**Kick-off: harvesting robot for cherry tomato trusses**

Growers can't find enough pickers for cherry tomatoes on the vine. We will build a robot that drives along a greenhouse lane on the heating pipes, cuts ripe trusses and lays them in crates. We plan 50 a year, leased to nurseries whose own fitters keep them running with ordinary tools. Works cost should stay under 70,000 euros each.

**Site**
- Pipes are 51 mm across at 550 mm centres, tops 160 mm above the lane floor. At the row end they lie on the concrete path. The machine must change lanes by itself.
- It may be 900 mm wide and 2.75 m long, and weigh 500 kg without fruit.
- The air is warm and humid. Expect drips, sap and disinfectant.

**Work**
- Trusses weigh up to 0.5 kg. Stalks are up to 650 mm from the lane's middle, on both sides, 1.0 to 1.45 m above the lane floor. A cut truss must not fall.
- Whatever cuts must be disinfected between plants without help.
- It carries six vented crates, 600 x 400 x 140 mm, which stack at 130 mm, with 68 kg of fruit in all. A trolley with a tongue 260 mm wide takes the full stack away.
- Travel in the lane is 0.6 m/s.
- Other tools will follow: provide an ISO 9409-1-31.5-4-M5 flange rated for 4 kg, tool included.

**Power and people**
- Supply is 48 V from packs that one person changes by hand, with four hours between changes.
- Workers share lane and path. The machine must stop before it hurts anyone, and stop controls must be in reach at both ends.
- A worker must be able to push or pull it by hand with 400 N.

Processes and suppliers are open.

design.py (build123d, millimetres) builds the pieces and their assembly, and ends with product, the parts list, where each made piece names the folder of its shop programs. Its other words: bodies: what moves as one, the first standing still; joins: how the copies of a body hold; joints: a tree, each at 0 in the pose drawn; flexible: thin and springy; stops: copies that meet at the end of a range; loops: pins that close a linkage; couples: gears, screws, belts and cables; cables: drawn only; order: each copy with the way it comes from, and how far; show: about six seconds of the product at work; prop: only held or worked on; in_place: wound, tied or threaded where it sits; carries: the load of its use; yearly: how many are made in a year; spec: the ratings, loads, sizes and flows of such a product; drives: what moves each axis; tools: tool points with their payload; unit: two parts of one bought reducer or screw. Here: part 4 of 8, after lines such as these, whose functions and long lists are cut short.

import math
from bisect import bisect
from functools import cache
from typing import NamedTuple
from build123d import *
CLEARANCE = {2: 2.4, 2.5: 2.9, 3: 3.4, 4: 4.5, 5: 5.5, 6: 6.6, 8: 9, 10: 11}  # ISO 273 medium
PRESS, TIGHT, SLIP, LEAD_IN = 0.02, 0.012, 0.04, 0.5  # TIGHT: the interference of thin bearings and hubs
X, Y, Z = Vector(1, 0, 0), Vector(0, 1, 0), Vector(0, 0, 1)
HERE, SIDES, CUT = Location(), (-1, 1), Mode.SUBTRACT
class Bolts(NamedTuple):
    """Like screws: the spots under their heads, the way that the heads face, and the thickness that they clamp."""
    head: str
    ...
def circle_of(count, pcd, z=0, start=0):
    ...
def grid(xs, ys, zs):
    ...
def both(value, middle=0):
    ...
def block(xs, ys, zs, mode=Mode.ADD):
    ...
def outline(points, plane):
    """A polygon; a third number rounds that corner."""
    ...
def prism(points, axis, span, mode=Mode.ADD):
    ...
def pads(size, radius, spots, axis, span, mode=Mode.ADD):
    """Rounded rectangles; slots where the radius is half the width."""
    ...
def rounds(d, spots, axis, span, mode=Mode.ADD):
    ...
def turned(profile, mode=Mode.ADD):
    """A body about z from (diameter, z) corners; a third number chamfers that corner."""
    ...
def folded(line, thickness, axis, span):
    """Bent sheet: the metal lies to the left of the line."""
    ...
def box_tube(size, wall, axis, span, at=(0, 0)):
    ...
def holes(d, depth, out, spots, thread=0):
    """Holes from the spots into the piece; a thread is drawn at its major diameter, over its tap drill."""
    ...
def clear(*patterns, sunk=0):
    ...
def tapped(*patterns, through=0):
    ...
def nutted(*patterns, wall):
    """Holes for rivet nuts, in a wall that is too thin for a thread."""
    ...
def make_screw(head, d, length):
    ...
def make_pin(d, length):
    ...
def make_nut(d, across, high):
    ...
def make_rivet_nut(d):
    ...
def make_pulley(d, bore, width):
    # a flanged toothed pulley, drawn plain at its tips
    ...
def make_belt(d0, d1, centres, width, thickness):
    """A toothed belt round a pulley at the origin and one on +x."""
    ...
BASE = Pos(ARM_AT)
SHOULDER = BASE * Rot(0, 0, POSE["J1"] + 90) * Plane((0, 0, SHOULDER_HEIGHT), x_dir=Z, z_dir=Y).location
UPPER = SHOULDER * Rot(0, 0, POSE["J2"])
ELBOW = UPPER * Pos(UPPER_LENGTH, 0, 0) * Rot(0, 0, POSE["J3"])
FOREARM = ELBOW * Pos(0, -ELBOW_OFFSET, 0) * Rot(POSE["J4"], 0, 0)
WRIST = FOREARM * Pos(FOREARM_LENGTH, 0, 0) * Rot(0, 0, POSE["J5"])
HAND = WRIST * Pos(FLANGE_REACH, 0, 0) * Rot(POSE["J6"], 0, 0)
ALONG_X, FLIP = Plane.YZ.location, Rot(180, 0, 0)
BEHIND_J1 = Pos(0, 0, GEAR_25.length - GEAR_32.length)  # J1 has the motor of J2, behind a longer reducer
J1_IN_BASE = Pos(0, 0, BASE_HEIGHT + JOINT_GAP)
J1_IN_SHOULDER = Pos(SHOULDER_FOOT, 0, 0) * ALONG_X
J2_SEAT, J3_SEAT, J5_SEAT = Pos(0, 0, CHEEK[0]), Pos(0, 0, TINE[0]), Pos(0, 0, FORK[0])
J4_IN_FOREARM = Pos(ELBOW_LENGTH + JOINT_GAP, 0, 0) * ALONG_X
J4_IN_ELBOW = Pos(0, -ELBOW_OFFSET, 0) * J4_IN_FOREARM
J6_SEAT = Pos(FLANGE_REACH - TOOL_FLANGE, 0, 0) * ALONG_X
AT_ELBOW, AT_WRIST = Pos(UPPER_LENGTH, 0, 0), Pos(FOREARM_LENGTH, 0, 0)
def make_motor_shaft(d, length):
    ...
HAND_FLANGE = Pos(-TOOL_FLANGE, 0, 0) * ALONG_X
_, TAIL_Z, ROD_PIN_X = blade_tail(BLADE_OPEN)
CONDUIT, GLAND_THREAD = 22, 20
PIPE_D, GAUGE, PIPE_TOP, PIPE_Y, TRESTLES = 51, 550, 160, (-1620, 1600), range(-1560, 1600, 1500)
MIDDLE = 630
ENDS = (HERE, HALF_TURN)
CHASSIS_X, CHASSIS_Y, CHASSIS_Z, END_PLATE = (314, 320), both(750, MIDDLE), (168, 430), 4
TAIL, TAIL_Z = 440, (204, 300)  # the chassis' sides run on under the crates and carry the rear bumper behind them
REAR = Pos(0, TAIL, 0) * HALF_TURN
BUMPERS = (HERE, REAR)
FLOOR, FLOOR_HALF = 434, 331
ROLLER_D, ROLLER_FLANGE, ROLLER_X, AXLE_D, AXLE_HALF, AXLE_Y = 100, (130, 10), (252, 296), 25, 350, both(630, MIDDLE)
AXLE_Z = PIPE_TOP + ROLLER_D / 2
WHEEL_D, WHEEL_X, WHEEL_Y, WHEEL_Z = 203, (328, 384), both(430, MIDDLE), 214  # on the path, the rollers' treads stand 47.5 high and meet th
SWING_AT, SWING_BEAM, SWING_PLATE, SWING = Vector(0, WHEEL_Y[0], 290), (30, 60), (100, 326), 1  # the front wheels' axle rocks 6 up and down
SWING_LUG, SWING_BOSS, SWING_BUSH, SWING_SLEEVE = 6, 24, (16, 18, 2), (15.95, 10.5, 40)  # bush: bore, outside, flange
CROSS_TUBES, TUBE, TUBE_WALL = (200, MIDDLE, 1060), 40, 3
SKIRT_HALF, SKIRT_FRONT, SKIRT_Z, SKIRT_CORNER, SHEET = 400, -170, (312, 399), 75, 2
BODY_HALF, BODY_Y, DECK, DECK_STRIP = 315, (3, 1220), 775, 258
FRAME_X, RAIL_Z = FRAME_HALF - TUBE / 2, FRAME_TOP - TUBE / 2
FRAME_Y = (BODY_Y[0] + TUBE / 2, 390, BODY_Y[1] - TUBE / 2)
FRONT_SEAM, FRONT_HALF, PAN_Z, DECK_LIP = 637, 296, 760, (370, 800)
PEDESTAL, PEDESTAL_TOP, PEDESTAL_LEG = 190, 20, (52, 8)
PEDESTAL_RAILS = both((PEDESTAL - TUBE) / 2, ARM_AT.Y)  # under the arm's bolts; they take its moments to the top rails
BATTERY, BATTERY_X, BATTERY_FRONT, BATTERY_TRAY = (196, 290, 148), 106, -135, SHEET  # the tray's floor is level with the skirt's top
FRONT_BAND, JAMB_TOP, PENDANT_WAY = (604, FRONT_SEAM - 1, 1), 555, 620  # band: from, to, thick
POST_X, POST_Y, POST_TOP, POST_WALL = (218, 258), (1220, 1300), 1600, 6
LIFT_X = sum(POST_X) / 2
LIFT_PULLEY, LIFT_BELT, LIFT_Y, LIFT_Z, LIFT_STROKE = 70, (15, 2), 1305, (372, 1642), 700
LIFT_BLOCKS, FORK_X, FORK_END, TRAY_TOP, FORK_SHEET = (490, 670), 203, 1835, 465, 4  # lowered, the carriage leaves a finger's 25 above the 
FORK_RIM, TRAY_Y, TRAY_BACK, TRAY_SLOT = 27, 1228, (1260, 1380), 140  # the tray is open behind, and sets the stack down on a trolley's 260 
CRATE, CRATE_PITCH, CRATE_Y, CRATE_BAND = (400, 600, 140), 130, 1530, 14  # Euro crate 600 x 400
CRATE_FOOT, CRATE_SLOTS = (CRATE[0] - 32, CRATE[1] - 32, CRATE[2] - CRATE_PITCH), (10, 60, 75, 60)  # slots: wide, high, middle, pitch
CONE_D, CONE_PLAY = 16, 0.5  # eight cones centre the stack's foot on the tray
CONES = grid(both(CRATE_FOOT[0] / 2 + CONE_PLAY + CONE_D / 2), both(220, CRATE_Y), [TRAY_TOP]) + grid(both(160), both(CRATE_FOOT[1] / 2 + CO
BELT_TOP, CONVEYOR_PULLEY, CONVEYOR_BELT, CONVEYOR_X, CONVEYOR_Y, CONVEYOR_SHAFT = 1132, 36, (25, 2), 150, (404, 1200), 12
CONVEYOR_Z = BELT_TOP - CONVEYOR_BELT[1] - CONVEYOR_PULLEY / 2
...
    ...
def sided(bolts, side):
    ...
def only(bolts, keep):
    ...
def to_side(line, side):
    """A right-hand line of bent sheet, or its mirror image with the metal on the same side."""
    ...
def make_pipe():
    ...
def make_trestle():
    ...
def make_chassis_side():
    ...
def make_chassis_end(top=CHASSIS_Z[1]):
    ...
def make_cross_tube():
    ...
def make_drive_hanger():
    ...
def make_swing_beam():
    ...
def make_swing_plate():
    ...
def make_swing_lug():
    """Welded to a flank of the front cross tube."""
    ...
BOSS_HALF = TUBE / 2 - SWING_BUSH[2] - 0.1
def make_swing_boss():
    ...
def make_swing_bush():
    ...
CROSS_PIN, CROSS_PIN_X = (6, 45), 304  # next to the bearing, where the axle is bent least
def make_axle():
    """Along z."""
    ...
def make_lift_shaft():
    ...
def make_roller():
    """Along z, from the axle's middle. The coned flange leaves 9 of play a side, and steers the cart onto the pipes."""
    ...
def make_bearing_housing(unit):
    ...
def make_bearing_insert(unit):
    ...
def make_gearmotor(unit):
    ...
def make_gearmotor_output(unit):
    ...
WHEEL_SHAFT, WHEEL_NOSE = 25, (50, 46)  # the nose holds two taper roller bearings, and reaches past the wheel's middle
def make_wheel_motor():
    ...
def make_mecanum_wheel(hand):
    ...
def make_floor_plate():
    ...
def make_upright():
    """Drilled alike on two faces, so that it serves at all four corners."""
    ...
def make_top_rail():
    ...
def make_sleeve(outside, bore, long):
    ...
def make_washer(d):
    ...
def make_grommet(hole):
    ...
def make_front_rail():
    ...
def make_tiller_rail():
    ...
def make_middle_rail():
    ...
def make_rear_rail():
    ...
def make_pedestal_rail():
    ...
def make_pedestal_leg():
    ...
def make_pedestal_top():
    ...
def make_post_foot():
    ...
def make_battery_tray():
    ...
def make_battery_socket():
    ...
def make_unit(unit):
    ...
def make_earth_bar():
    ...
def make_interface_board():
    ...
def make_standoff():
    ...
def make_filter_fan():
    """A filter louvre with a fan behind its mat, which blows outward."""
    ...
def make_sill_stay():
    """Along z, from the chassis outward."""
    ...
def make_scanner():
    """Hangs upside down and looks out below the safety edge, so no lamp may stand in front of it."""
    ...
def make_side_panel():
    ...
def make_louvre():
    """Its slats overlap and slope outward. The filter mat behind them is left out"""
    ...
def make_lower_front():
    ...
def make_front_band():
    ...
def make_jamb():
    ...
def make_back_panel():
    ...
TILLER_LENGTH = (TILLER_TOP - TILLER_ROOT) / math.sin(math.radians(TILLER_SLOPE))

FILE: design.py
TILLER_PLACE = Pos(0, -TILLER_PLATE, TILLER_ROOT) * Rot(90 - TILLER_SLOPE, 0, 0)


def make_tiller():
    """Along z, mitred to stand on the tiller plate and to end level."""
    with BuildPart() as tube:
        box_tube((TUBE, TUBE), TUBE_WALL, "z", (-40, TILLER_LENGTH + 40))
        split(bisect_by=Plane((0, 0, 0), z_dir=(-Y).rotate(Axis.X, TILLER_SLOPE - 90)))
        split(bisect_by=Plane((0, 0, TILLER_LENGTH), z_dir=(-Z).rotate(Axis.X, TILLER_SLOPE - 90)))
    return tube.part


def make_tiller_head():
    with BuildPart() as head:
        pads((54, 96), 6, [(0, TILLER_END)], "z", (TILLER_TOP, TILLER_TOP + 8))
        tapped(HEAD_BOLTS, through=8)
    return head.part


def make_cradle():
    with BuildPart() as cradle:
        top = TILLER_TOP + 8 + 3
        folded([(TILLER_END + 48, top), (PENDANT_BACK, top), (PENDANT_BACK, PENDANT_AT.Z - 55)], 3, "x", both(52))
        clear(HEAD_BOLTS, PENDANT_BOLTS)
    return cradle.part


def make_bar_bracket():
    with BuildPart() as bracket:
        low, high = HEAD_BOLTS.spots[0].Z, BAR_AT[1] - BAR_D / 2
        folded([(TILLER_END + 48, low), (-385, low), (-450, high), (BAR_AT[0] - 16, high)], BAR_BRACKET, "x", both(23))
        clear(HEAD_BOLTS, BAR_BOLTS)
    return bracket.part


def make_handlebar():
    with BuildPart() as bar:
        span = both(BAR_LENGTH / 2 - 6)
        rounds(BAR_D, [BAR_AT], "x", span)
        rounds(BAR_D - 2 * BAR_WALL, [BAR_AT], "x", span, CUT)
        tapped(BAR_BOLTS, through=BAR_WALL + 2)
    return bar.part


def make_bar_plug():
    with BuildPart() as plug:
        shank = BAR_D - 2 * BAR_WALL + 0.1  # its ribs fold to this in the tube
        turned([(0, -12), (shank, -12, 1), (shank, 0), (BAR_D, 0), (BAR_D, 6, 2.5), (0, 6)])
    return plug.part


SCREEN, SCREEN_AT = (151, 114), (-4, -3)  # 7.5 inch
PENDANT_STOP, PENDANT_KEY = facing((96, 5, 70), -Y, Z), facing((-114, 0, 62), -Y, Z)


def make_pendant():
    wide, deep, high = (size / 2 for size in PENDANT)
    with BuildPart() as case:
        half = [(0, -high - 3), (wide - 30, -high, 60), (wide - 3, -high + 8, 22), (wide - 1, 40, 15), (wide + 11, 52, 10), (wide + 11, high, 14)]
        prism([*half[1:], *[(-x, z, r) for x, z, r in half[:0:-1]]], "y", (0, 2 * deep))
        fillet(case.edges().group_by(Axis.Y)[0], 5)
        fillet(case.edges().group_by(Axis.Y)[-1], 8)
        pads((62, 30), 6, [(104, 18)], "z", (high - 10, high + 5))
        pads((26, 30), 5, [(deep, high - 24)], "x", (wide + 6, wide + 14))  # the cap of its USB socket
        tapped(PENDANT_BOLTS.moved(Pos(-PENDANT_AT)))
    return case.part


def make_pendant_keys():
    with BuildPart() as keys:
        prism([(-82, 78), (-82, 30), (-118, 30, 3), (-118, -66, 3), (-82, -66), (-82, -86, 3), (110, -86, 12), (110, 49), (75, 49), (75, 78)], "y", (-1, 0))
        pads(SCREEN, 1, [SCREEN_AT], "y", (-1, 0), CUT)
        pads((20, 9), 2, [(-62 + 29 * k, 67) for k in range(5)] + [(-67 + 25 * k, -75) for k in range(6)] + [(93, 38)], "y", (-2.2, -1))
        pads((11, 9), 3, [(x, 22 - 14.5 * k) for x in (85, 100) for k in range(7)], "y", (-2.2, -1))
        rounds(9, [(-101 + spot.X, -2 + spot.Y) for spot in circle_of(4, 20)], "y", (-2.2, -1))
    return keys.part


def make_pendant_screen():
    with BuildPart() as screen:
        pads((SCREEN[0] - 0.4, SCREEN[1] - 0.4), 1, [SCREEN_AT], "y", (-0.8, 0))
    return screen.part


def make_key_switch():
    with BuildPart() as switch:
        turned([(0, 0), (24, 0), (24, 5, 1.5), (14, 5), (14, 9, 1), (0, 9)])
        block(both(10), both(1.2), (8, 26))
        with Locations(Pos(-20, 0, 22)):
            Torus(11, 1.2)
    return switch.part


def make_mast_foot():
    with BuildPart() as foot:
        pads((98, TUBE), 5, [(0, MAST_Y)], "z", (DECK, DECK + MAST_FOOT))
        clear(MAST_BOLTS)
    return foot.part


def make_mast():
    with BuildPart() as mast:
        box_tube(MAST, TUBE_WALL, "z", (DECK + MAST_FOOT, MAST_TOP), (0, MAST_Y))
        nutted(*[bolts.moved(turn) for bolts in BRACKET_BOLTS.values() for turn in (HERE, MAST_TURN)], wall=TUBE_WALL)
    return mast.part


MAST_GLAND = Vector(20, 62, MAST_HEAD[1])


def make_mast_cap():
    with BuildPart() as cap:
        prism([(-MAST_HEAD[0] - 3, -10, 3), (MAST_HEAD[0] + 8, -10, 3), (MAST_HEAD[0] + 8, 82, 12), (0, 82, 12), (0, 44, 4), (-MAST_HEAD[0] - 3, 44, 3)], "z", (MAST_TOP, MAST_HEAD[1]))
        rounds(GLAND_THREAD + 0.4, [(MAST_GLAND.X, MAST_GLAND.Y), (0, MAST_Y)], "z", (MAST_TOP, MAST_HEAD[1]), CUT)
    return cap.part


def make_mast_head():
    half, back = MAST_HEAD[0], MAST_Y + MAST[1] / 2 + SHEET
    with BuildPart() as head:
        folded([(half, -6), (half, back), (-half, back), (-half, -6)], SHEET, "z", MAST_HEAD[1:])
        pads((10, 30), 2, [HEAD_WINDOW], "y", both(4, back), CUT)
        clear(CAMERA_BOLTS.moved(LANE_CAMERA))
        tapped(*MAST_LID_BOLTS, through=SHEET)
    return head.part


def make_mast_lid():
    half, (low, top) = MAST_HEAD[0] + SHEET, MAST_LID
    with BuildPart() as lid:
        folded([(half, low), (half, top), (-half, top), (-half, low)], SHEET, "y", (-8, MAST_Y + MAST[1] / 2 + SHEET))
        clear(*MAST_LID_BOLTS)
    return lid.part


def make_camera_bracket(tilt):
    """The camera lies on x = 0; the plate reaches the mast."""
    bolts = BRACKET_BOLTS[tilt].moved(CAMERA_PLACES[tilt].inverse())
    y, reach = -MAST[1] / 2 - SHEET, max(spot.X for spot in bolts.spots) + 7
    low, high = min(spot.Z for spot in bolts.spots) - 8, max(spot.Z for spot in bolts.spots) + 8
    with BuildPart() as bracket:
        folded([(0, 14), (0, y), (reach, y)], SHEET, "z", both(44))
        prism([(12, 44), (reach, high), (reach, 50), (12, 50)], "y", both(4, y), CUT)
        prism([(12, -44), (12, -50), (reach, -50), (reach, low)], "y", both(4, y), CUT)
        clear(bolts, CAMERA_BOLTS)
    return bracket.part


def make_side_camera():
    with BuildPart() as camera:
        pads(SIDE_CAMERA[1:], 10, [(1, 0)], "x", (-SIDE_CAMERA[0], 0))
        rounds(9, [(1, z) for z in (-30, -12, 14, 30)], "x", (-SIDE_CAMERA[0], 1 - SIDE_CAMERA[0]), CUT)
        tapped(CAMERA_BOLTS)
    return camera.part


# ---------------------------------------------------------------- tower
def make_post(side):
    with BuildPart() as post:
        box_tube((POST_X[1] - POST_X[0], POST_Y[1] - POST_Y[0]), POST_WALL, "z", (FLOOR, POST_TOP), (side * LIFT_X, sum(POST_Y) / 2))
        k = side > 0
        tapped(POST_BOLTS[k], GATE_ARM_BOLTS[k], only(GUARD_BOLTS, lambda spot: spot.X * side > 0), LIFT_GUIDE.bolts.moved(LIFT_RAILS[k]), *[bolts.moved(POSTS[k]) for bolts in IDLER_BOLTS], *[SWITCH_BOLTS] * k, through=POST_WALL)
    return post.part


def make_guide_rail(guide):
    wide, high = guide.rail
    ends = (guide.travel[0] - guide.block[0] / 2, guide.travel[1] + guide.block[0] / 2)
    with BuildPart() as rail:
        prism([(y * sy, z) for sy, order in ((1, 1), (-1, -1)) for y, z in [(wide / 2, 0), (wide / 2, high - 5), (wide / 2 - 1.5, high - 3.5), (wide / 2, high - 2), (wide / 2, high)][::order]], "x", (ends[0] - 6, ends[1] + 6))
        for x, way in zip(ends, SIDES):
            block((x, x + 6 * way), both(wide / 2), (0, high + 4))  # rubber end stop
        clear(guide.bolts, sunk=guide.d + 1)
    return rail.part


def make_guide_block(guide):
    (wide, high), (long, across, top) = guide.rail, guide.block
    with BuildPart() as carriage:
        block(both(long / 2), both(across / 2), (4, top))
        prism([(y * sy, z) for sy, order in ((1, 1), (-1, -1)) for y, z in [(wide / 2 + 0.05, 0), (wide / 2 + 0.05, high - 5), (wide / 2 - 1.43, high - 3.5), (wide / 2 + 0.05, high - 2), (wide / 2 + 0.05, high + 0.05)][::order]], "x", both(long), CUT)
        holes(guide.d, BLOCK_THREAD, Z, guide.block_bolts(0, 0).spots)
    return carriage.part


def make_fork(side):
    k, top = side > 0, FORK_TOP
    with BuildPart() as fork:
        folded(to_side([(FORK_X, FORK_END), (FORK_X, FORK_Y), (POST_X[1] - 1, FORK_Y)], side), FORK_SHEET, "z", (TRAY_TOP - FORK_SHEET, top))
        prism([(1352, top + 1), (1382, TRAY_TOP + FORK_RIM, 15), (FORK_END + 1, TRAY_TOP + FORK_RIM), (FORK_END + 1, top + 1)], "x", both(6, side * FORK_X), CUT)
        clear(*[FORK_BOLTS.moved(place) for place in LIFT_BLOCK_PLACES[2 * k:2 * k + 2]])
        tapped(LIFT_CLAMP_BOLTS.moved(POSTS[k]), through=FORK_SHEET)
    return fork.part


def make_lift_tray():
    span = (TRAY_TOP - FORK_SHEET, TRAY_TOP)
    half = [(TRAY_SLOT, TRAY_BACK[0], 10), (TRAY_SLOT, TRAY_Y, 5), (FORK_X, TRAY_Y, 5), (FORK_X, FORK_END, 3), (TRAY_SLOT, FORK_END, 10), (TRAY_SLOT, TRAY_BACK[1], 30)]
    with BuildPart() as tray:
        prism([*half, *[(-x, y, r) for x, y, r in half[::-1]]], "z", span)
        holes(CONE_D / 2, FORK_SHEET, Z, CONES)
    return tray.part


def make_cone():
    peg, high = CONE_D / 2 - 0.1, CRATE_FOOT[2] - 0.5
    with BuildPart() as cone:
        turned([(0, 1 - FORK_SHEET), (peg, 1 - FORK_SHEET, LEAD_IN), (peg, 0), (CONE_D, 0), (CONE_D, 4), (CONE_D - 2 * (high - 4), high), (0, high)])
    return cone.part


def make_lift_clamp():
    # its toothed jaws and the screw that tensions the belt's two ends are left plain
    with BuildPart() as clamp:
        z, strand = sum(LIFT_BLOCKS) / 2, LIFT_Y + LIFT_PULLEY / 2
        block(both(18), (FORK_Y + FORK_SHEET, LIFT_CLAMP_BOLTS.spots[0].Y), both(28, z))
        block(both(LIFT_BELT[0] / 2 + 0.5), (strand, strand + LIFT_BELT[1]), both(28, z), CUT)
        clear(LIFT_CLAMP_BOLTS)
    return clamp.part


def make_idler_plate():
    with BuildPart() as plate:
        prism([(POST_Y[0] + 6, 1562, 4), (POST_Y[1], 1562, 4), (LIFT_Y + 18, LIFT_Z[1] - 6, 15), (LIFT_Y + 12, LIFT_Z[1] + 16, 12), (LIFT_Y - 12, LIFT_Z[1] + 16, 12), (POST_Y[0] + 6, POST_TOP + 20, 4)], "x", (20, 20 + IDLER_PLATE))
        clear(IDLER_BOLTS[1], IDLER_AXLE_BOLTS[1], HOOD_BOLTS)
    return plate.part

def make_idler_hood():
    """Closes the post's top and the nip between belt and idler."""
    room, low = LIFT_PULLEY / 2 + 5, POST_TOP - 45
    with BuildPart() as hood:
        prism([(POST_Y[0] + 4, POST_TOP), (POST_Y[1] + 1, POST_TOP), (POST_Y[1] + 1, low), (LIFT_Y + room + 3, low), (LIFT_Y + room + 3, LIFT_Z[1] + room + 3, room), (LIFT_Y - room - 3, LIFT_Z[1] + room + 3, room),
               (LIFT_Y - room - 3, POST_TOP + 24), (POST_Y[0] + 4, POST_TOP + 20)], "x", both(20))
        for half, across in ((room, 10), (IDLER_AXLE / 2 + 3, 20)):
            pads((2 * half, 300), half, [(LIFT_Y, LIFT_Z[1] + half - 150)], "x", both(across), CUT)
        clear(HOOD_BOLTS)
    return hood.part


IDLER_AXLE = 17


def make_idler_axle():
    with BuildPart() as axle:
        rounds(IDLER_AXLE - 0.1, [(LIFT_Y, LIFT_Z[1])], "x", both(20))
        for side in SIDES:
            rounds(IDLER_AXLE + 5, [(LIFT_Y, LIFT_Z[1])], "x", sorted((side * (LIFT_BELT[0] / 2 + 1.1), side * 20)))
        tapped(*IDLER_AXLE_BOLTS)
    return axle.part


def make_end_switch():
    with BuildPart() as switch:
        block(both(5, SWITCH_AT[0]), (POST_Y[1], POST_Y[1] + SWITCH_DEPTH), both(16, SWITCH_AT[1]))
        clear(SWITCH_BOLTS, sunk=SWITCH_DEPTH - SWITCH_BOLTS.grip)
    return switch.part


def make_guard_plate():
    with BuildPart() as plate:
        front = POST_Y[0] - SHEET
        folded([(front - GUARD_LIP[0], GUARD_Z[1] + GUARD_LIP[1]), (front, GUARD_Z[1]), (front, GUARD_Z[0])], SHEET, "x", both(GUARD_HALF))
        pads((2 * GUARD_TAB[0], GUARD_TAB[2] - GUARD_TAB[1]), 3, [(0, sum(GUARD_TAB[1:]) / 2)], "y", (front, POST_Y[0]))
        clear(GUARD_BOLTS)
    return plate.part


def make_side_cover(side):
    x, front, tall = COVER_X[1], DECK_LIP[0], POST_Y[0] + 1
    with BuildPart() as cover:
        web = sorted(side * v for v in COVER_X)
        prism([(front + 6, COVER_FOOT + 6), (COVER_BACK, COVER_FOOT + 6, 5), (COVER_BACK, COVER_TOP, 8), (tall + 6, COVER_TOP), (tall + 6, 1250), (1170, COVER_LOW, 20), (front + 40, COVER_LOW, 20), (front + 6, COVER_LOW - 16)], "x", web)
        folded(to_side([(266, front), (x, front), (x, front + 10)], side), SHEET, "z", (COVER_FOOT + 6, COVER_LOW - 20))
        folded(to_side([(237, tall), (x, tall), (x, tall + 10)], side), SHEET, "z", (1262, COVER_TOP))
        block((side * 230, side * (POST_X[1] + 1)), both(4, tall), (1250, 1640), CUT)
        folded(to_side([(239, COVER_FOOT), (x, COVER_FOOT), (x, COVER_FOOT + 12)], side), SHEET, "y", (front + 8, BODY_Y[1] - 12))
        clear(sided(COVER_BOLTS, side), GATE_ARM_BOLTS[side > 0])
    return cover.part


GATE_ARM_Y = (POST_Y[0] + 6, GATE_Y[1] + 56)


def make_gate_arm(side):
    k = side > 0
    with BuildPart() as arm:
        box_tube(GATE_ARM, TUBE_WALL, "y", GATE_ARM_Y, (side * (POST_X[1] + GATE_ARM[0] / 2), GATE_AT[1]))
        holes(ARM_SLEEVE[0] + 0.5, TUBE_WALL, X * side, [spot - X * side * SHEET for spot in GATE_ARM_BOLTS[k].spots])
        holes(CLEARANCE[6], TUBE_WALL, -X * side, [spot - X * side * GATE_ARM_BOLTS[k].grip for spot in GATE_ARM_BOLTS[k].spots])
        nutted(GUARD_TOP_BOLTS[k], *[LUG_BOLTS.moved(lug) for lug in GATE_LUGS[2 * k:2 * k + 2]], wall=TUBE_WALL)
    return arm.part


STOP_BOX, STOP_BOX_Z = (68, 50), 1000  # across and deep; 890 above the path
REAR_STOPS = [facing((side * (GUARD_X[0] - STOP_BOX[0] / 2), GATE_ARM_Y[1] + 4, STOP_BOX_Z), Y, X * side) for side in SIDES]
STOP_BOX_BOLTS = Bolts("button", 4, 8, GUARD_X[1] - GUARD_X[0], X, grid([STOP_BOX[0] / 2 + GUARD_X[1] - GUARD_X[0]], both(20), [-STOP_BOX[1] / 2]))


def make_stop_box():
    """Inside the rear edge of each lift guard, at hand where the crates are unloaded."""
    across, deep = STOP_BOX
    with BuildPart() as box:
        pads((across, across), 6, [(0, 0)], "z", (-deep, 0))
        turned([(0, 0), (40, 0), (40, 5, 1), (0, 5)])
        tapped(STOP_BOX_BOLTS)
    return box.part


def make_lift_guard():
    """Keeps hands and legs out of the lift's way from the side, and the rear scanner watches its open end"""
    front, back, top, skirt = BODY_Y[1] + 5, GATE_ARM_Y[1] + 4, GATE_AT[1] + GATE_ARM[1] / 2, 2 * MIDDLE - SKIRT_FRONT + 6
    with BuildPart() as guard:
        prism([(front, FLOOR + 8), (skirt, FLOOR + 8), (skirt, 262, 5), (back - 86, 262, 5), (back - 86, SKIRT_Z[0]), (back, SKIRT_Z[0], 10), (back, top, 10), (COVER_BACK + 2, top, 5), (COVER_BACK + 2, DECK + 3), (front, DECK + 3)], "x", GUARD_X)
        pads((8, 120), 4, [(y, z) for y in range(1460, 1830, 40) for z in range(520, 1100, 180)], "x", GUARD_X, CUT)
        clear(STOP_BOX_BOLTS.moved(REAR_STOPS[1]), GUARD_TOP_BOLTS[1], GUARD_FOOT_BOLTS[1]._replace(grip=GUARD_X[1] - GUARD_X[0]))
    return guard.part


def make_arm_plug():
    with BuildPart() as plug:
        pads(GATE_ARM, TUBE_WALL + 1, [(0, 0)], "y", (0, 4))
        pads([size - 2 * TUBE_WALL + 0.06 for size in GATE_ARM], 1, [(0, 0)], "y", (-8, 0))  # its ribs fold to this in the tube
    return plug.part


GATE_BUSH = 14


def make_gate_lug():
    with BuildPart() as lug:
        folded([(-22, 0), (LUG_REACH, 0), (LUG_REACH, 40)], GATE_LUG, "y", both(23))
        holes(GATE_BUSH + 0.01, GATE_LUG, -Z, [(0, 0, 0)])
        holes(SMALL_DRIVE.d, GATE_LUG, -Z, [spot - Z * SMALL_DRIVE.width for spot in SMALL_DRIVE.bolts.spots], GATE_LUG)
        clear(LUG_BOLTS)
    return lug.part


def make_gate_bush():
    with BuildPart() as bush:
        turned([(CONVEYOR_SHAFT + 0.15, -1), (20, -1), (20, 0), (GATE_BUSH + 0.09, 0), (GATE_BUSH + 0.09, GATE_LUG), (CONVEYOR_SHAFT + 0.15, GATE_LUG)])
    return bush.part


GATE_TURN = Pos(0, sum(GATE_Y), 0) * Rot(0, 0, 180)


def make_gate(side):
    """The lower ledge is the runner of the crate in work, which a ramp leads onto it. The upper one catches the crates above it, against a sloping stop behind their band."""
    (front, back), (run, drop), (reach, length, slope) = GATE_Y, RAMP, GATE_STOP
    end, edge, rise = CRATE_Y + CRATE[1] / 2 + 1.5, GATE_WEB - 6, Vector(length, 0, 0).rotate(Axis.Z, slope)
    with BuildPart() as gate:
        folded(to_side([(GATE_TIP, RUNNER - 3), (GATE_WEB, RUNNER - 3), (GATE_WEB, CATCH), (GATE_TIP, CATCH)], side), 3, "y", GATE_Y)
        folded([(front + 10, RUNNER), (front - 3, RUNNER), (front - 3 - run, RUNNER - drop)], 3, "x", sorted((side * GATE_TIP, side * edge)))
        slant = Plane((0, front - 3, RUNNER), x_dir=X, z_dir=(0, -drop, run))
        extrude(outline([(side * x, v) for x, v in ((GATE_TIP, -5), (GATE_TIP + 8, -35), (GATE_TIP - 1, -35), (GATE_TIP - 1, -5))], slant), 5, both=True, mode=CUT)
        folded([(end + rise.X, CATCH + rise.Y), (end, CATCH), (back - 6, CATCH)], 3, "x", sorted((side * reach, side * edge)))
        pads((130, 76), 15, [(y, (RUNNER + CATCH) / 2 - 4) for y in both(95, sum(GATE_Y) / 2)], "x", both(4, side * GATE_WEB), CUT)
    return gate.part


def make_gate_tooth():
    """Enters a slot in the side of the lowest full crate as the gate shuts, and holds the stack lengthwise within 1."""
    y, wall, half = CRATE_Y + CRATE_SLOTS[3], CRATE[0] / 2 - 12, CRATE_SLOTS[0] / 2 - 0.7
    edge = [(GATE_WEB - 3, 14), (wall + 3, half), (wall - 2, half), (wall - 7, 1.5)]
    with BuildPart() as tooth:
        prism([*[(x, y + v) for x, v in edge], *[(x, y - v) for x, v in edge[::-1]]], "z", (CATCH - 33, CATCH - 30))
    return tooth.part


def make_gate_rib():
    """The crates' weight presses its toe on the gate arm, so the gearmotor holds none of it."""
    with BuildPart() as rib:
        x, z = GATE_AT
        prism([(x - 13, z - 22, 10), (POST_X[1], z - 22, 1), (POST_X[1], z - 13, 1), (x + 13, z + 2, 8), (x + 13, RUNNER + 20, 20), (GATE_WEB + 7, CATCH - 12, 2), (GATE_WEB, CATCH - 12), (GATE_WEB, RUNNER - 10, 3), (x - 13, RUNNER - 18, 3)], "y", both(2.5))
        rounds(CONVEYOR_SHAFT + 0.2, [GATE_AT], "y", both(2.5), CUT)
    return rib.part


def make_plain_shaft(length):
    with BuildPart() as shaft:
        turned([(0, 0), (CONVEYOR_SHAFT, 0, LEAD_IN), (CONVEYOR_SHAFT, length, LEAD_IN), (0, length)])
    return shaft.part


GATE_SHAFT = (GATE_Y[0] - 13, GATE_Y[1] + 51)
CONVEYOR_SHAFTS = (CHEEK_X[1] + KFL001.high + 3, CHEEK_X[1] + SMALL_DRIVE.width + 10)  # reach past a bearing, past the gearmotor


def make_crate():
    (wide, long, high), foot, (*slot, middle, pitch) = CRATE, CRATE_FOOT[2], CRATE_SLOTS
    with BuildPart() as crate:
        pads(CRATE_FOOT[:2], 8, [(0, 0)], "z", (0, foot))
        chamfer(crate.edges().group_by(Axis.Z)[0], 2.5)  # the foot's lead-in to the crate below
        pads((wide - 24, long - 24), 10, [(0, 0)], "z", (foot, high))
        for z in (foot, high - CRATE_BAND):
            pads((wide, long), 14, [(0, 0)], "z", (z, z + CRATE_BAND))
        pads((wide - 38, long - 38), 6, [(0, 0)], "z", (3, high), CUT)
        pads((wide - 2 * CRATE_WALL, long - 2 * CRATE_WALL), 7, [(0, 0)], "z", (foot + 3, high), CUT)
        pads((90, 32), 6, [(0, 46), (0, 103)], "y", both(long), CUT)
        pads(slot, slot[0] / 2, [(side * x, middle) for side in SIDES for x in (85, 115, 145)], "y", both(long), CUT)
        pads(slot, slot[0] / 2, [(k * pitch, middle) for k in range(-4, 5)], "x", both(wide), CUT)
    return crate.part


# ---------------------------------------------------------------- conveyor
def make_stand():
    with BuildPart() as stand:
        inner, outer, flange = STAND_X
        folded([(flange + 2, TABLE_Z[0]), (inner, TABLE_Z[0]), (inner, DECK_TOP), (flange + 2, DECK_TOP)], outer - inner, "y", both(416, STAND_MIDDLE))
        for end in SIDES:
            prism([(STAND_MIDDLE + end * y, z) for y, z in ((416, 810), (345, 930), (345, 1070), (420, 1070), (420, 810))], "x", (inner - 1, flange + 3), CUT)
        pads((260, 190), 30, [(y, TIE_Z) for y in both(160, STAND_MIDDLE)], "x", (inner, outer), CUT)
        clear(STAND_FOOT_BOLTS, TIE_BOLTS)
        tapped(TABLE_BOLTS, through=outer - inner)
    return stand.part


def make_tie_rod():
    with BuildPart() as rod:
        rounds(14, [(0, 0)], "z", both(STAND_X[0]))
        for side in SIDES:
            tapped(TIE_BOLTS._replace(out=Z * side, spots=[Z * side * STAND_X[1]]))
    return rod.part


def make_table():
    with BuildPart() as table:
        pads((2 * TABLE_HALF, TABLE_Y[1] - TABLE_Y[0]), 6, [(0, sum(TABLE_Y) / 2)], "z", TABLE_Z)
        pads((70, 260), 20, [(x, y) for x in both(65) for y in both(170, STAND_MIDDLE)], "z", TABLE_Z, CUT)
        rounds(SMALL_GROMMET, [(x, TABLE_WAY[1]) for x in both(TABLE_WAY[0])], "z", TABLE_Z, CUT)
        clear(TABLE_BOLTS, TABLE_BOLTS.moved(STAND_TURN))
        tapped(CHEEK_BOLTS, PULLER_GUIDE.bolts.moved(PULLER_RAIL), through=TABLE_Z[1] - TABLE_Z[0])
    return table.part


def make_conveyor_cheek(side):
    k, span = side > 0, sorted(side * x for x in CHEEK_X)
    with BuildPart() as cheek:
        folded(to_side([(172, TABLE_Z[1]), (CHEEK_X[1], TABLE_Z[1]), (CHEEK_X[1], CHEEK_TOP)], side), 3, "y", (STOP_Y + 8, TABLE_Y[1]))
        pads((100, CONVEYOR_SHAFT + 2), CONVEYOR_SHAFT / 2 + 1, [(y + end * 43, CONVEYOR_Z) for y, end in zip(CONVEYOR_Y, SIDES)], "x", span, CUT)
        clear(only(CHEEK_BOLTS, lambda spot: spot.X * side > 0), BED_BOLTS[k], STOP_BOLTS[k])
        nutted(*[KFL001.bolts.moved(place) for place in CONVEYOR_BEARINGS if place.position.X * side > 0], wall=3)
        tapped(SMALL_DRIVE.bolts.moved(CONVEYOR_DRIVE) if k else SENSOR_BOLTS, through=3)
        if not k:
            rounds(10, [SENSOR_AT], "x", span, CUT)
    return cheek.part


BED_TURN = Pos(0, sum(BED_Y), 0) * Rot(0, 0, 180)


def make_belt_bed():
    with BuildPart() as bed:
        block(BED_X, BED_Y, BED_Z)
        tapped(BED_BOLTS[1])
    return bed.part


def make_stop_plate():
    (wide, narrow, low), half = STOP_NOTCH, CHEEK_X[0]
    with BuildPart() as plate:
        prism([(6 - half, STOP_Z[0]), (half - 6, STOP_Z[0]), (half - 6, STOP_Z[1]), (wide, STOP_Z[1], 12), (narrow, low, 12), (-narrow, low, 12), (-wide, STOP_Z[1], 12), (6 - half, STOP_Z[1])], "y", (STOP_Y, STOP_Y + SHEET))
        for side in SIDES:
            folded(to_side([(half - 12, STOP_Y), (half, STOP_Y), (half, STOP_Y + 32)], side), SHEET, "z", (BELT_TOP + 18, STOP_Z[1]))
        nutted(*STOP_BOLTS, wall=SHEET)
    return plate.part


def make_crate_sensor():
    with BuildPart() as sensor:
        block((-CHEEK_X[1] - SENSOR_BOLTS.grip, -CHEEK_X[1]), both(18, SENSOR_AT[0]), both(10, SENSOR_AT[1]))
        clear(SENSOR_BOLTS)
    return sensor.part


def make_puller():
    """Pushes on a crate's lower band; its hook stands in the window of the end wall, and passes in and out while the lift holds the crate 12 higher."""
    end = CRATE_Y - CRATE[1] / 2
    hook = end + CRATE_WALL + HOOK_PLAY + PULLER_SHEET
    with BuildPart() as puller:
        folded([(PULLER_Y - 22, PULLER_Z), (end - 0.5, PULLER_Z), (end - 0.5, BELT_TOP + 46), (hook, BELT_TOP + 46), (hook, BELT_TOP + 70)], PULLER_SHEET, "x", both(40))
        pads((2 * (CONVEYOR_X + 12), 44), 4, [(0, PULLER_Y)], "z", (PULLER_Z, PULLER_Z + PULLER_SHEET))
        clear(PULLER_BOLTS._replace(grip=PULLER_SHEET), PULLER_CLAMP_BOLTS, PULLER_CLAMP_BOLTS.moved(PULLER_TURN))
    return puller.part


def make_puller_spacer():
    with BuildPart() as spacer:
        block(both(20), both(20, PULLER_Y), (TABLE_Z[1] + PULLER_GUIDE.block[2], PULLER_Z))
        high = PULLER_BOLTS.grip - PULLER_SHEET
        for out, level in ((Z, PULLER_SHEET), (-Z, PULLER_BOLTS.grip)):
            holes(CLEARANCE[3], high / 2, out, [spot - Z * level for spot in PULLER_BOLTS.spots])
    return spacer.part


def make_puller_clamp():
    # its toothed jaw and the screw that tensions the belt's two ends are left plain
    with BuildPart() as clamp:
        edge = CONVEYOR_X - CONVEYOR_BELT[0] / 2 - 0.5
        prism([(123, PULLER_Z), (123, BELT_TOP - 10), (BED_X[0] - 2, BELT_TOP - 10), (BED_X[0] - 2, BELT_TOP - CONVEYOR_BELT[1]), (edge, BELT_TOP - CONVEYOR_BELT[1]), (edge, PULLER_Z)], "y", both(14, PULLER_Y))
        tapped(PULLER_CLAMP_BOLTS, through=10.1)
    return clamp.part


# ================================================================ where the joints' parts lie in the robot
J1, J2, J3, J4, J5, J6 = BASE * J1_IN_BASE, UPPER * J2_SEAT, ELBOW * J3_SEAT, ELBOW * J4_IN_ELBOW, WRIST * J5_SEAT, WRIST * J6_SEAT
J1_OUT, J2_OUT, J3_OUT, J4_OUT, J5_OUT = SHOULDER * J1_IN_SHOULDER, SHOULDER * J2_SEAT, UPPER * AT_ELBOW * J3_SEAT, FOREARM * J4_IN_FOREARM, FOREARM * AT_WRIST * J5_SEAT
J6_OUT, J1_MOTOR = HAND * HAND_FLANGE, J1 * BEHIND_J1
AXLES = [Pos(0, y, AXLE_Z) * ALONG_X for y in AXLE_Y]
LIFT_SHAFT = Pos(0, LIFT_Y, LIFT_Z[0]) * ALONG_X
GATES = (GATE_TURN, HERE)
CRATES = [Pos(0, CRATE_Y, TRAY_TOP + k * CRATE_PITCH) for k in range(5)] + [Pos(0, CRATE_Y, BELT_TOP)]
UPRIGHTS = [Pos(sx * FRAME_X, y, 0) * Rot(0, 0, turn) for sx, y, turn in ((1, FRAME_Y[0], 0), (-1, FRAME_Y[0], -90), (1, FRAME_Y[2], 90), (-1, FRAME_Y[2], 180))]
PENDANT_PLACE = Pos(PENDANT_AT)


def way(frame, direction=Z):
    return (frame * Pos(direction)).position - frame.position


def copies(piece, places):
    return [place * piece for place in places]


def rivet_nuts(bolts, *frames):
    return [place * Pos(0, 0, -bolts.grip) * make_rivet_nut(bolts.d) for frame in frames or [HERE] for place in bolts.places(frame)]


def screws(bolts, *frames):
    return [place * make_screw(bolts.head, bolts.d, bolts.length) for frame in frames or [HERE] for place in bolts.places(frame)]


if __name__ == "__main__":
    assembly = Compound(children=[
        *copies(make_trestle(), [Pos(0, y, 0) for y in TRESTLES]),  # Pipe trestle
        *copies(make_pipe(), [Pos(x, 0, PIPE_TOP - PIPE_D / 2) for x in both(GAUGE / 2)]),  # Heating pipe
        HERE * make_chassis_side(),  # Chassis side-1
        *copies(make_cross_tube(), [Pos(0, y, 0) for y in CROSS_TUBES]),  # Cross tube
        Pos(-sum(CHASSIS_X), 0, 0) * make_chassis_side(),  # Chassis side-2
        *copies(make_chassis_end(), ENDS),  # Chassis end
        HERE * make_drive_hanger(),  # Drive hanger-1
        REAR * make_chassis_end(TAIL_Z[1]),  # Tail end-1
        *copies(make_swing_lug(), [Pos(0, SWING_AT.Y + y, 0) for y in (-TUBE / 2 - SWING_LUG, TUBE / 2)]),  # Swing lug
        *copies(make_nut(10, 17, 8), [place * Pos(0, 0, CHASSIS_X[0] - CHASSIS_X[1] - PCJT25.foot) * FLIP for unit in AXLE_BEARINGS for place in PCJT25.bolts.places(unit)]),  # Weld nut M10
        *rivet_nuts(FLOOR_BOLTS),  # Rivet nut M6
        *rivet_nuts(BUMPER_BOLTS, *BUMPERS),  # Rivet nut M6
        HERE * make_swing_beam(),  # Swing beam-1
        *copies(make_swing_plate(), [Pos(-sum(CHASSIS_X), 0, 0), HERE]),  # Swing plate
        SWING_PIVOT * make_swing_boss(),  # Swing boss-1
        *copies(make_swing_bush(), [SWING_PIVOT * turn * Pos(0, 0, BOSS_HALF) for turn in (FLIP, HERE)]),  # Swing bush
        SWING_PIVOT * Pos(0, 0, TUBE / 2) * make_sleeve(*SWING_SLEEVE),  # Sleeve 16x40-1
        *screws(SWING_BOLT),  # Cap screw M10x65
        SWING_PIVOT * FLIP * Pos(0, 0, TUBE / 2 + SWING_LUG) * make_nut(10, 16, 8.4),  # Nut M10-1
        *copies(make_wheel_motor(), WHEELS),  # Wheel gearmotor
        *copies(make_motor_shaft(WHEEL_SHAFT, WHEEL_X[1] - CHASSIS_X[0]), WHEELS),  # Wheel gearmotor shaft
        *screws(WHEEL_BOLTS, WHEELS[0], WHEELS[1], WHEELS[2], WHEELS[3]),  # Button screw M6x16
        *copies(make_mecanum_wheel(1), [WHEELS[0], WHEELS[3]]),  # Mecanum wheel left
        *copies(make_mecanum_wheel(-1), [WHEELS[1], WHEELS[2]]),  # Mecanum wheel right
        AXLES[0] * make_axle(),  # Axle-1
        *copies(make_roller(), [AXLES[0], AXLES[0] * FLIP]),  # Rail roller
        *copies(make_pin(*CROSS_PIN), [Pos(x, AXLE_Y[0] + CROSS_PIN[1] / 2, AXLE_Z) * Rot(90, 0, 0) for x in both(-CROSS_PIN_X)]),  # Roller pin
        *copies(make_bearing_housing(PCJT25), AXLE_BEARINGS[0:2]),  # Axle bearing housing
        *copies(make_bearing_insert(PCJT25), AXLE_BEARINGS[0:2]),  # Axle bearing insert
        *screws(PCJT25.bolts, AXLE_BEARINGS[0], AXLE_BEARINGS[1]),  # Cap screw M10x25
        AXLES[1] * make_axle(),  # Axle-2
        TRAVEL_DRIVE * make_gearmotor(BIG_DRIVE),  # Travel gearmotor-1
        TRAVEL_DRIVE * make_gearmotor_output(BIG_DRIVE),  # Travel gearmotor output-1
        *copies(make_roller(), [AXLES[1], AXLES[1] * FLIP]),  # Rail roller
        *copies(make_pin(*CROSS_PIN), [Pos(x, AXLE_Y[1] + CROSS_PIN[1] / 2, AXLE_Z) * Rot(90, 0, 0) for x in both(-CROSS_PIN_X)]),  # Roller pin
        *copies(make_bearing_housing(PCJT25), AXLE_BEARINGS[2:4]),  # Axle bearing housing
        *copies(make_bearing_insert(PCJT25), AXLE_BEARINGS[2:4]),  # Axle bearing insert
        *screws(PCJT25.bolts, AXLE_BEARINGS[2], AXLE_BEARINGS[3]),  # Cap screw M10x25
        *screws(BIG_DRIVE.bolts, TRAVEL_DRIVE),  # Cap screw M6x65
        LIFT_SHAFT * make_lift_shaft(),  # Lift shaft-1
        LIFT_DRIVE * make_gearmotor(BIG_DRIVE),  # Lift gearmotor-1
        LIFT_DRIVE * make_gearmotor_output(BIG_DRIVE),  # Lift gearmotor output-1
        *copies(make_pulley(LIFT_PULLEY, AXLE_D, LIFT_BELT[0]), [post * LIFT_SHAFT for post in POSTS]),  # Lift pulley
        *copies(make_bearing_housing(PCJT25), AXLE_BEARINGS[4:6]),  # Axle bearing housing
        *copies(make_bearing_insert(PCJT25), AXLE_BEARINGS[4:6]),  # Axle bearing insert
        *screws(PCJT25.bolts, AXLE_BEARINGS[4], AXLE_BEARINGS[5]),  # Cap screw M10x25
        *screws(BIG_DRIVE.bolts, LIFT_DRIVE),  # Cap screw M6x65
        *copies(make_scanner(), BUMPERS),  # Laser scanner
        *screws(SCANNER_BOLTS, *BUMPERS),  # Cap screw M5x14
        *copies(make_sill_stay(), [facing((side * CHASSIS_X[1], y, STAY_Z), X * side, Y) for side in SIDES for y in STAY_Y]),  # Sill stay
        *screws(STAY_BOLTS[0]),  # Cap screw M5x16
        *screws(STAY_BOLTS[1]),  # Cap screw M5x16
        HERE * make_floor_plate(),  # Floor plate-1
        *copies(make_battery_tray(), [Pos(x, 0, 0) for x in both(BATTERY_X)]),  # Battery tray
        *copies(make_pedestal_leg(), [Pos(x, 0, 0) for x in both(PEDESTAL_LEG[0])]),  # Pedestal leg
        *copies(make_pedestal_rail(), [Pos(0, y, 0) for y in PEDESTAL_RAILS]),  # Pedestal rail
        BASE * make_pedestal_top(),  # Pedestal top-1
        *copies(make_upright(), UPRIGHTS),  # Upright
        HERE * make_tiller_rail(),  # Tiller rail-1
        HERE * make_front_rail(),  # Front rail-1
        HERE * make_rear_rail(),  # Rear rail-1
        *copies(make_top_rail(), [HERE, PANEL_TURN]),  # Top rail
        HERE * make_middle_rail(),  # Middle rail-1
        *copies(make_post_foot(), [HERE, Pos(-2 * POST_X[1] - POST_BOLTS[1].grip, 0, 0)]),  # Post foot
        *rivet_nuts(PANEL_BOLTS, HERE, PANEL_TURN),  # Rivet nut M5
        *rivet_nuts(LOW_FRONT_BOLTS),  # Rivet nut M5
        *rivet_nuts(BACK_BOLTS),  # Rivet nut M5
        *rivet_nuts(STAND_FOOT_BOLTS, HERE, STAND_TURN),  # Rivet nut M6
        *rivet_nuts(FRONT_BOLTS),  # Rivet nut M6
        *rivet_nuts(PAN_BOLTS),  # Rivet nut M5
        *rivet_nuts(MAST_BOLTS),  # Rivet nut M6
        *rivet_nuts(CUP_BOLTS),  # Rivet nut M5
        *rivet_nuts(STRIP_BOLTS, HERE, PANEL_TURN),  # Rivet nut M5
        *screws(FLOOR_BOLTS),  # Button screw M6x16
        *copies(make_grommet(GROMMET), [Pos(*at, FLOOR) for at in FLOOR_WAYS]),  # Grommet 36
        Pos(*DRAIN_AT, FLOOR) * make_grommet(DRAIN),  # Grommet 16-1
        ARM_CONTROLLER.place * make_unit(ARM_CONTROLLER),  # Arm controller-1
        *screws(ARM_CONTROLLER.bolts, ARM_CONTROLLER.place),  # Button screw M4x6
        INVERTER.place * make_unit(INVERTER),  # Inverter-1
        *screws(INVERTER.bolts, INVERTER.place),  # Button screw M4x6
        COMPUTER.place * make_unit(COMPUTER),  # Vision computer-1
        *screws(COMPUTER.bolts, COMPUTER.place),  # Button screw M4x6
        CONVERTER.place * make_unit(CONVERTER),  # Converter-1
        *screws(CONVERTER.bolts, CONVERTER.place),  # Button screw M4x6

        *copies(make_unit(CONTACTORS[0]), [contactor.place for contactor in CONTACTORS]),  # Contactor
        *screws(CONTACTORS[0].bolts, *[contactor.place for contactor in CONTACTORS]),  # Button screw M4x6
        FUSE.place * make_unit(FUSE),  # Main fuse-1
        *screws(FUSE.bolts, FUSE.place),  # Button screw M4x6
        BRANCH_FUSES.place * make_unit(BRANCH_FUSES),  # Branch fuses-1
        *screws(BRANCH_FUSES.bolts, BRANCH_FUSES.place),  # Button screw M4x6
        SAFETY_RELAY.place * make_unit(SAFETY_RELAY),  # Safety relay-1
        *screws(SAFETY_RELAY.bolts, SAFETY_RELAY.place),  # Button screw M4x6
        COMBINER.place * make_unit(COMBINER),  # Battery combiner-1
        *screws(COMBINER.bolts, COMBINER.place),  # Button screw M4x6
        PRECHARGE.place * make_unit(PRECHARGE),  # Precharge unit-1
        *screws(PRECHARGE.bolts, PRECHARGE.place),  # Button screw M4x6
        BACKUP_CELL.place * make_unit(BACKUP_CELL),  # Encoder battery-1
        *screws(BACKUP_CELL.bolts, BACKUP_CELL.place),  # Button screw M4x6
        *copies(make_unit(DRIVERS[0]), [driver.place for driver in DRIVERS]),  # Motor driver
        *screws(DRIVERS[0].bolts, DRIVERS[0].place, DRIVERS[1].place, DRIVERS[2].place, DRIVERS[3].place),  # Button screw M4x6
        HERE * make_earth_bar(),  # Earth bar-1
        *screws(EARTH_BOLTS),  # Cap screw M4x10
        *copies(make_standoff(), [Pos(BOARD_AT + spot - Z * STANDOFF) for spot in BOARD_HOLES]),  # Standoff
        Pos(BOARD_AT) * make_interface_board(),  # Interface board-1
        *screws(BOARD_BOLTS),  # Button screw M3x6
        *copies(make_battery_socket(), [Pos(x, 0, 0) for x in both(BATTERY_X)]),  # Battery socket
        *screws(SOCKET_BOLTS),  # Cap screw M4x10
        *screws(mirrored(SOCKET_BOLTS)),  # Cap screw M4x10
        HERE * make_back_panel(),  # Back panel-1
        *screws(BACK_BOLTS),  # Button screw M5x12
        *screws(BACK_FOOT_BOLTS),  # Button screw M4x6
        HERE * make_post(-1),  # Post left-1
        LIFT_RAILS[0] * make_guide_rail(LIFT_GUIDE),  # Lift rail-1
        *copies(make_guide_block(LIFT_GUIDE), LIFT_BLOCK_PLACES[0:2]),  # Lift block
        *screws(LIFT_GUIDE.bolts, LIFT_RAILS[0]),  # Cap screw M4x14
        POSTS[0] * make_idler_plate(),  # Idler plate-1
        *screws(IDLER_BOLTS[1], POSTS[0]),  # Button screw M5x8
        POSTS[0] * make_idler_axle(),  # Idler axle-1
        POSTS[0] * Pos(0, LIFT_Y, LIFT_Z[1]) * ALONG_X * make_pulley(LIFT_PULLEY, IDLER_AXLE, LIFT_BELT[0]),  # Lift idler-1
        *screws(IDLER_AXLE_BOLTS[1], POSTS[0]),  # Button screw M6x12
        POSTS[0] * Pos(POST_X[0] - POST_X[1] - IDLER_PLATE, 0, 0) * make_idler_plate(),  # Idler plate-2
        *screws(IDLER_BOLTS[0], POSTS[0]),  # Button screw M5x8
        *screws(IDLER_AXLE_BOLTS[0], POSTS[0]),  # Button screw M6x12
        POSTS[0] * make_idler_hood(),  # Idler hood-1
        *screws(HOOD_BOLTS, POSTS[0]),  # Cap screw M4x50
        HOOD_BOLTS.places(POSTS[0])[0] * Pos(0, 0, -HOOD_BOLTS.grip) * FLIP * make_nut(4, 7, 3.2),  # Nut M4-1
        *screws(POST_BOLTS[0]),  # Cap screw M6x14
        HERE * make_post(1),  # Post right-1
        LIFT_RAILS[1] * make_guide_rail(LIFT_GUIDE),  # Lift rail-2
        *copies(make_guide_block(LIFT_GUIDE), LIFT_BLOCK_PLACES[2:4]),  # Lift block
        *screws(LIFT_GUIDE.bolts, LIFT_RAILS[1]),  # Cap screw M4x14
        POSTS[1] * make_idler_plate(),  # Idler plate-3
        *screws(IDLER_BOLTS[1], POSTS[1]),  # Button screw M5x8
        POSTS[1] * make_idler_axle(),  # Idler axle-2
        POSTS[1] * Pos(0, LIFT_Y, LIFT_Z[1]) * ALONG_X * make_pulley(LIFT_PULLEY, IDLER_AXLE, LIFT_BELT[0]),  # Lift idler-2
        *screws(IDLER_AXLE_BOLTS[1], POSTS[1]),  # Button screw M6x12
        POSTS[1] * Pos(POST_X[0] - POST_X[1] - IDLER_PLATE, 0, 0) * make_idler_plate(),  # Idler plate-4
        *screws(IDLER_BOLTS[0], POSTS[1]),  # Button screw M5x8
        *screws(IDLER_AXLE_BOLTS[0], POSTS[1]),  # Button screw M6x12
        POSTS[1] * make_idler_hood(),  # Idler hood-2
        *screws(HOOD_BOLTS, POSTS[1]),  # Cap screw M4x50
        HOOD_BOLTS.places(POSTS[1])[0] * Pos(0, 0, -HOOD_BOLTS.grip) * FLIP * make_nut(4, 7, 3.2),  # Nut M4-2
        HERE * make_end_switch(),  # Lift end switch-1
        *screws(SWITCH_BOLTS),  # Cap screw M3x20
        *screws(POST_BOLTS[1]),  # Cap screw M6x14
        HERE * make_lift_tray(),  # Lift tray-1
        HERE * make_fork(-1),  # Fork left-1
        HERE * make_fork(1),  # Fork right-1
        *copies(make_washer(4), [spot * Pos(0, 0, -WASHERS[4][2]) for place in LIFT_BLOCK_PLACES for spot in FORK_BOLTS.places(place)]),  # Washer M4
        *copies(make_cone(), [Pos(spot) for spot in CONES]),  # Centring cone
        *screws(FORK_BOLTS, LIFT_BLOCK_PLACES[0], LIFT_BLOCK_PLACES[1], LIFT_BLOCK_PLACES[2], LIFT_BLOCK_PLACES[3]),  # Cap screw M4x8
        *copies(make_lift_clamp(), POSTS),  # Lift belt clamp
        *screws(LIFT_CLAMP_BOLTS, POSTS[0], POSTS[1]),  # Cap screw M4x25
        *copies(make_belt(LIFT_PULLEY, LIFT_PULLEY, LIFT_Z[1] - LIFT_Z[0], *LIFT_BELT), [facing((x, LIFT_Y, LIFT_Z[0]), X, Z) for x in both(LIFT_X)]),  # Lift belt
        HERE * make_guard_plate(),  # Guard plate-1
        *screws(GUARD_BOLTS),  # Button screw M5x8
        *copies(make_side_panel(), [HERE, PANEL_TURN]),  # Side panel
        LOUVRE_PLACE * make_filter_fan(),  # Filter fan-1
        PANEL_TURN * LOUVRE_PLACE * make_louvre(),  # Filter louvre-1
        *screws(PANEL_BOLTS, HERE, PANEL_TURN),  # Button screw M5x12
        *screws(STRIP_BOLTS, HERE, PANEL_TURN),  # Cap screw M5x12
        HERE * make_lower_front(),  # Lower front-1
        HERE * make_front_band(),  # Front band-1
        *copies(make_jamb(), [Pos(0, BODY_Y[0], 0) * Rot(0, 0, 180), HERE]),  # Battery jamb
        *screws(LOW_FRONT_BOLTS),  # Button screw M5x12
        facing((0, -FRONT_BAND[2], PENDANT_WAY), -Y, Z) * make_grommet(SMALL_GROMMET),  # Grommet 24-1
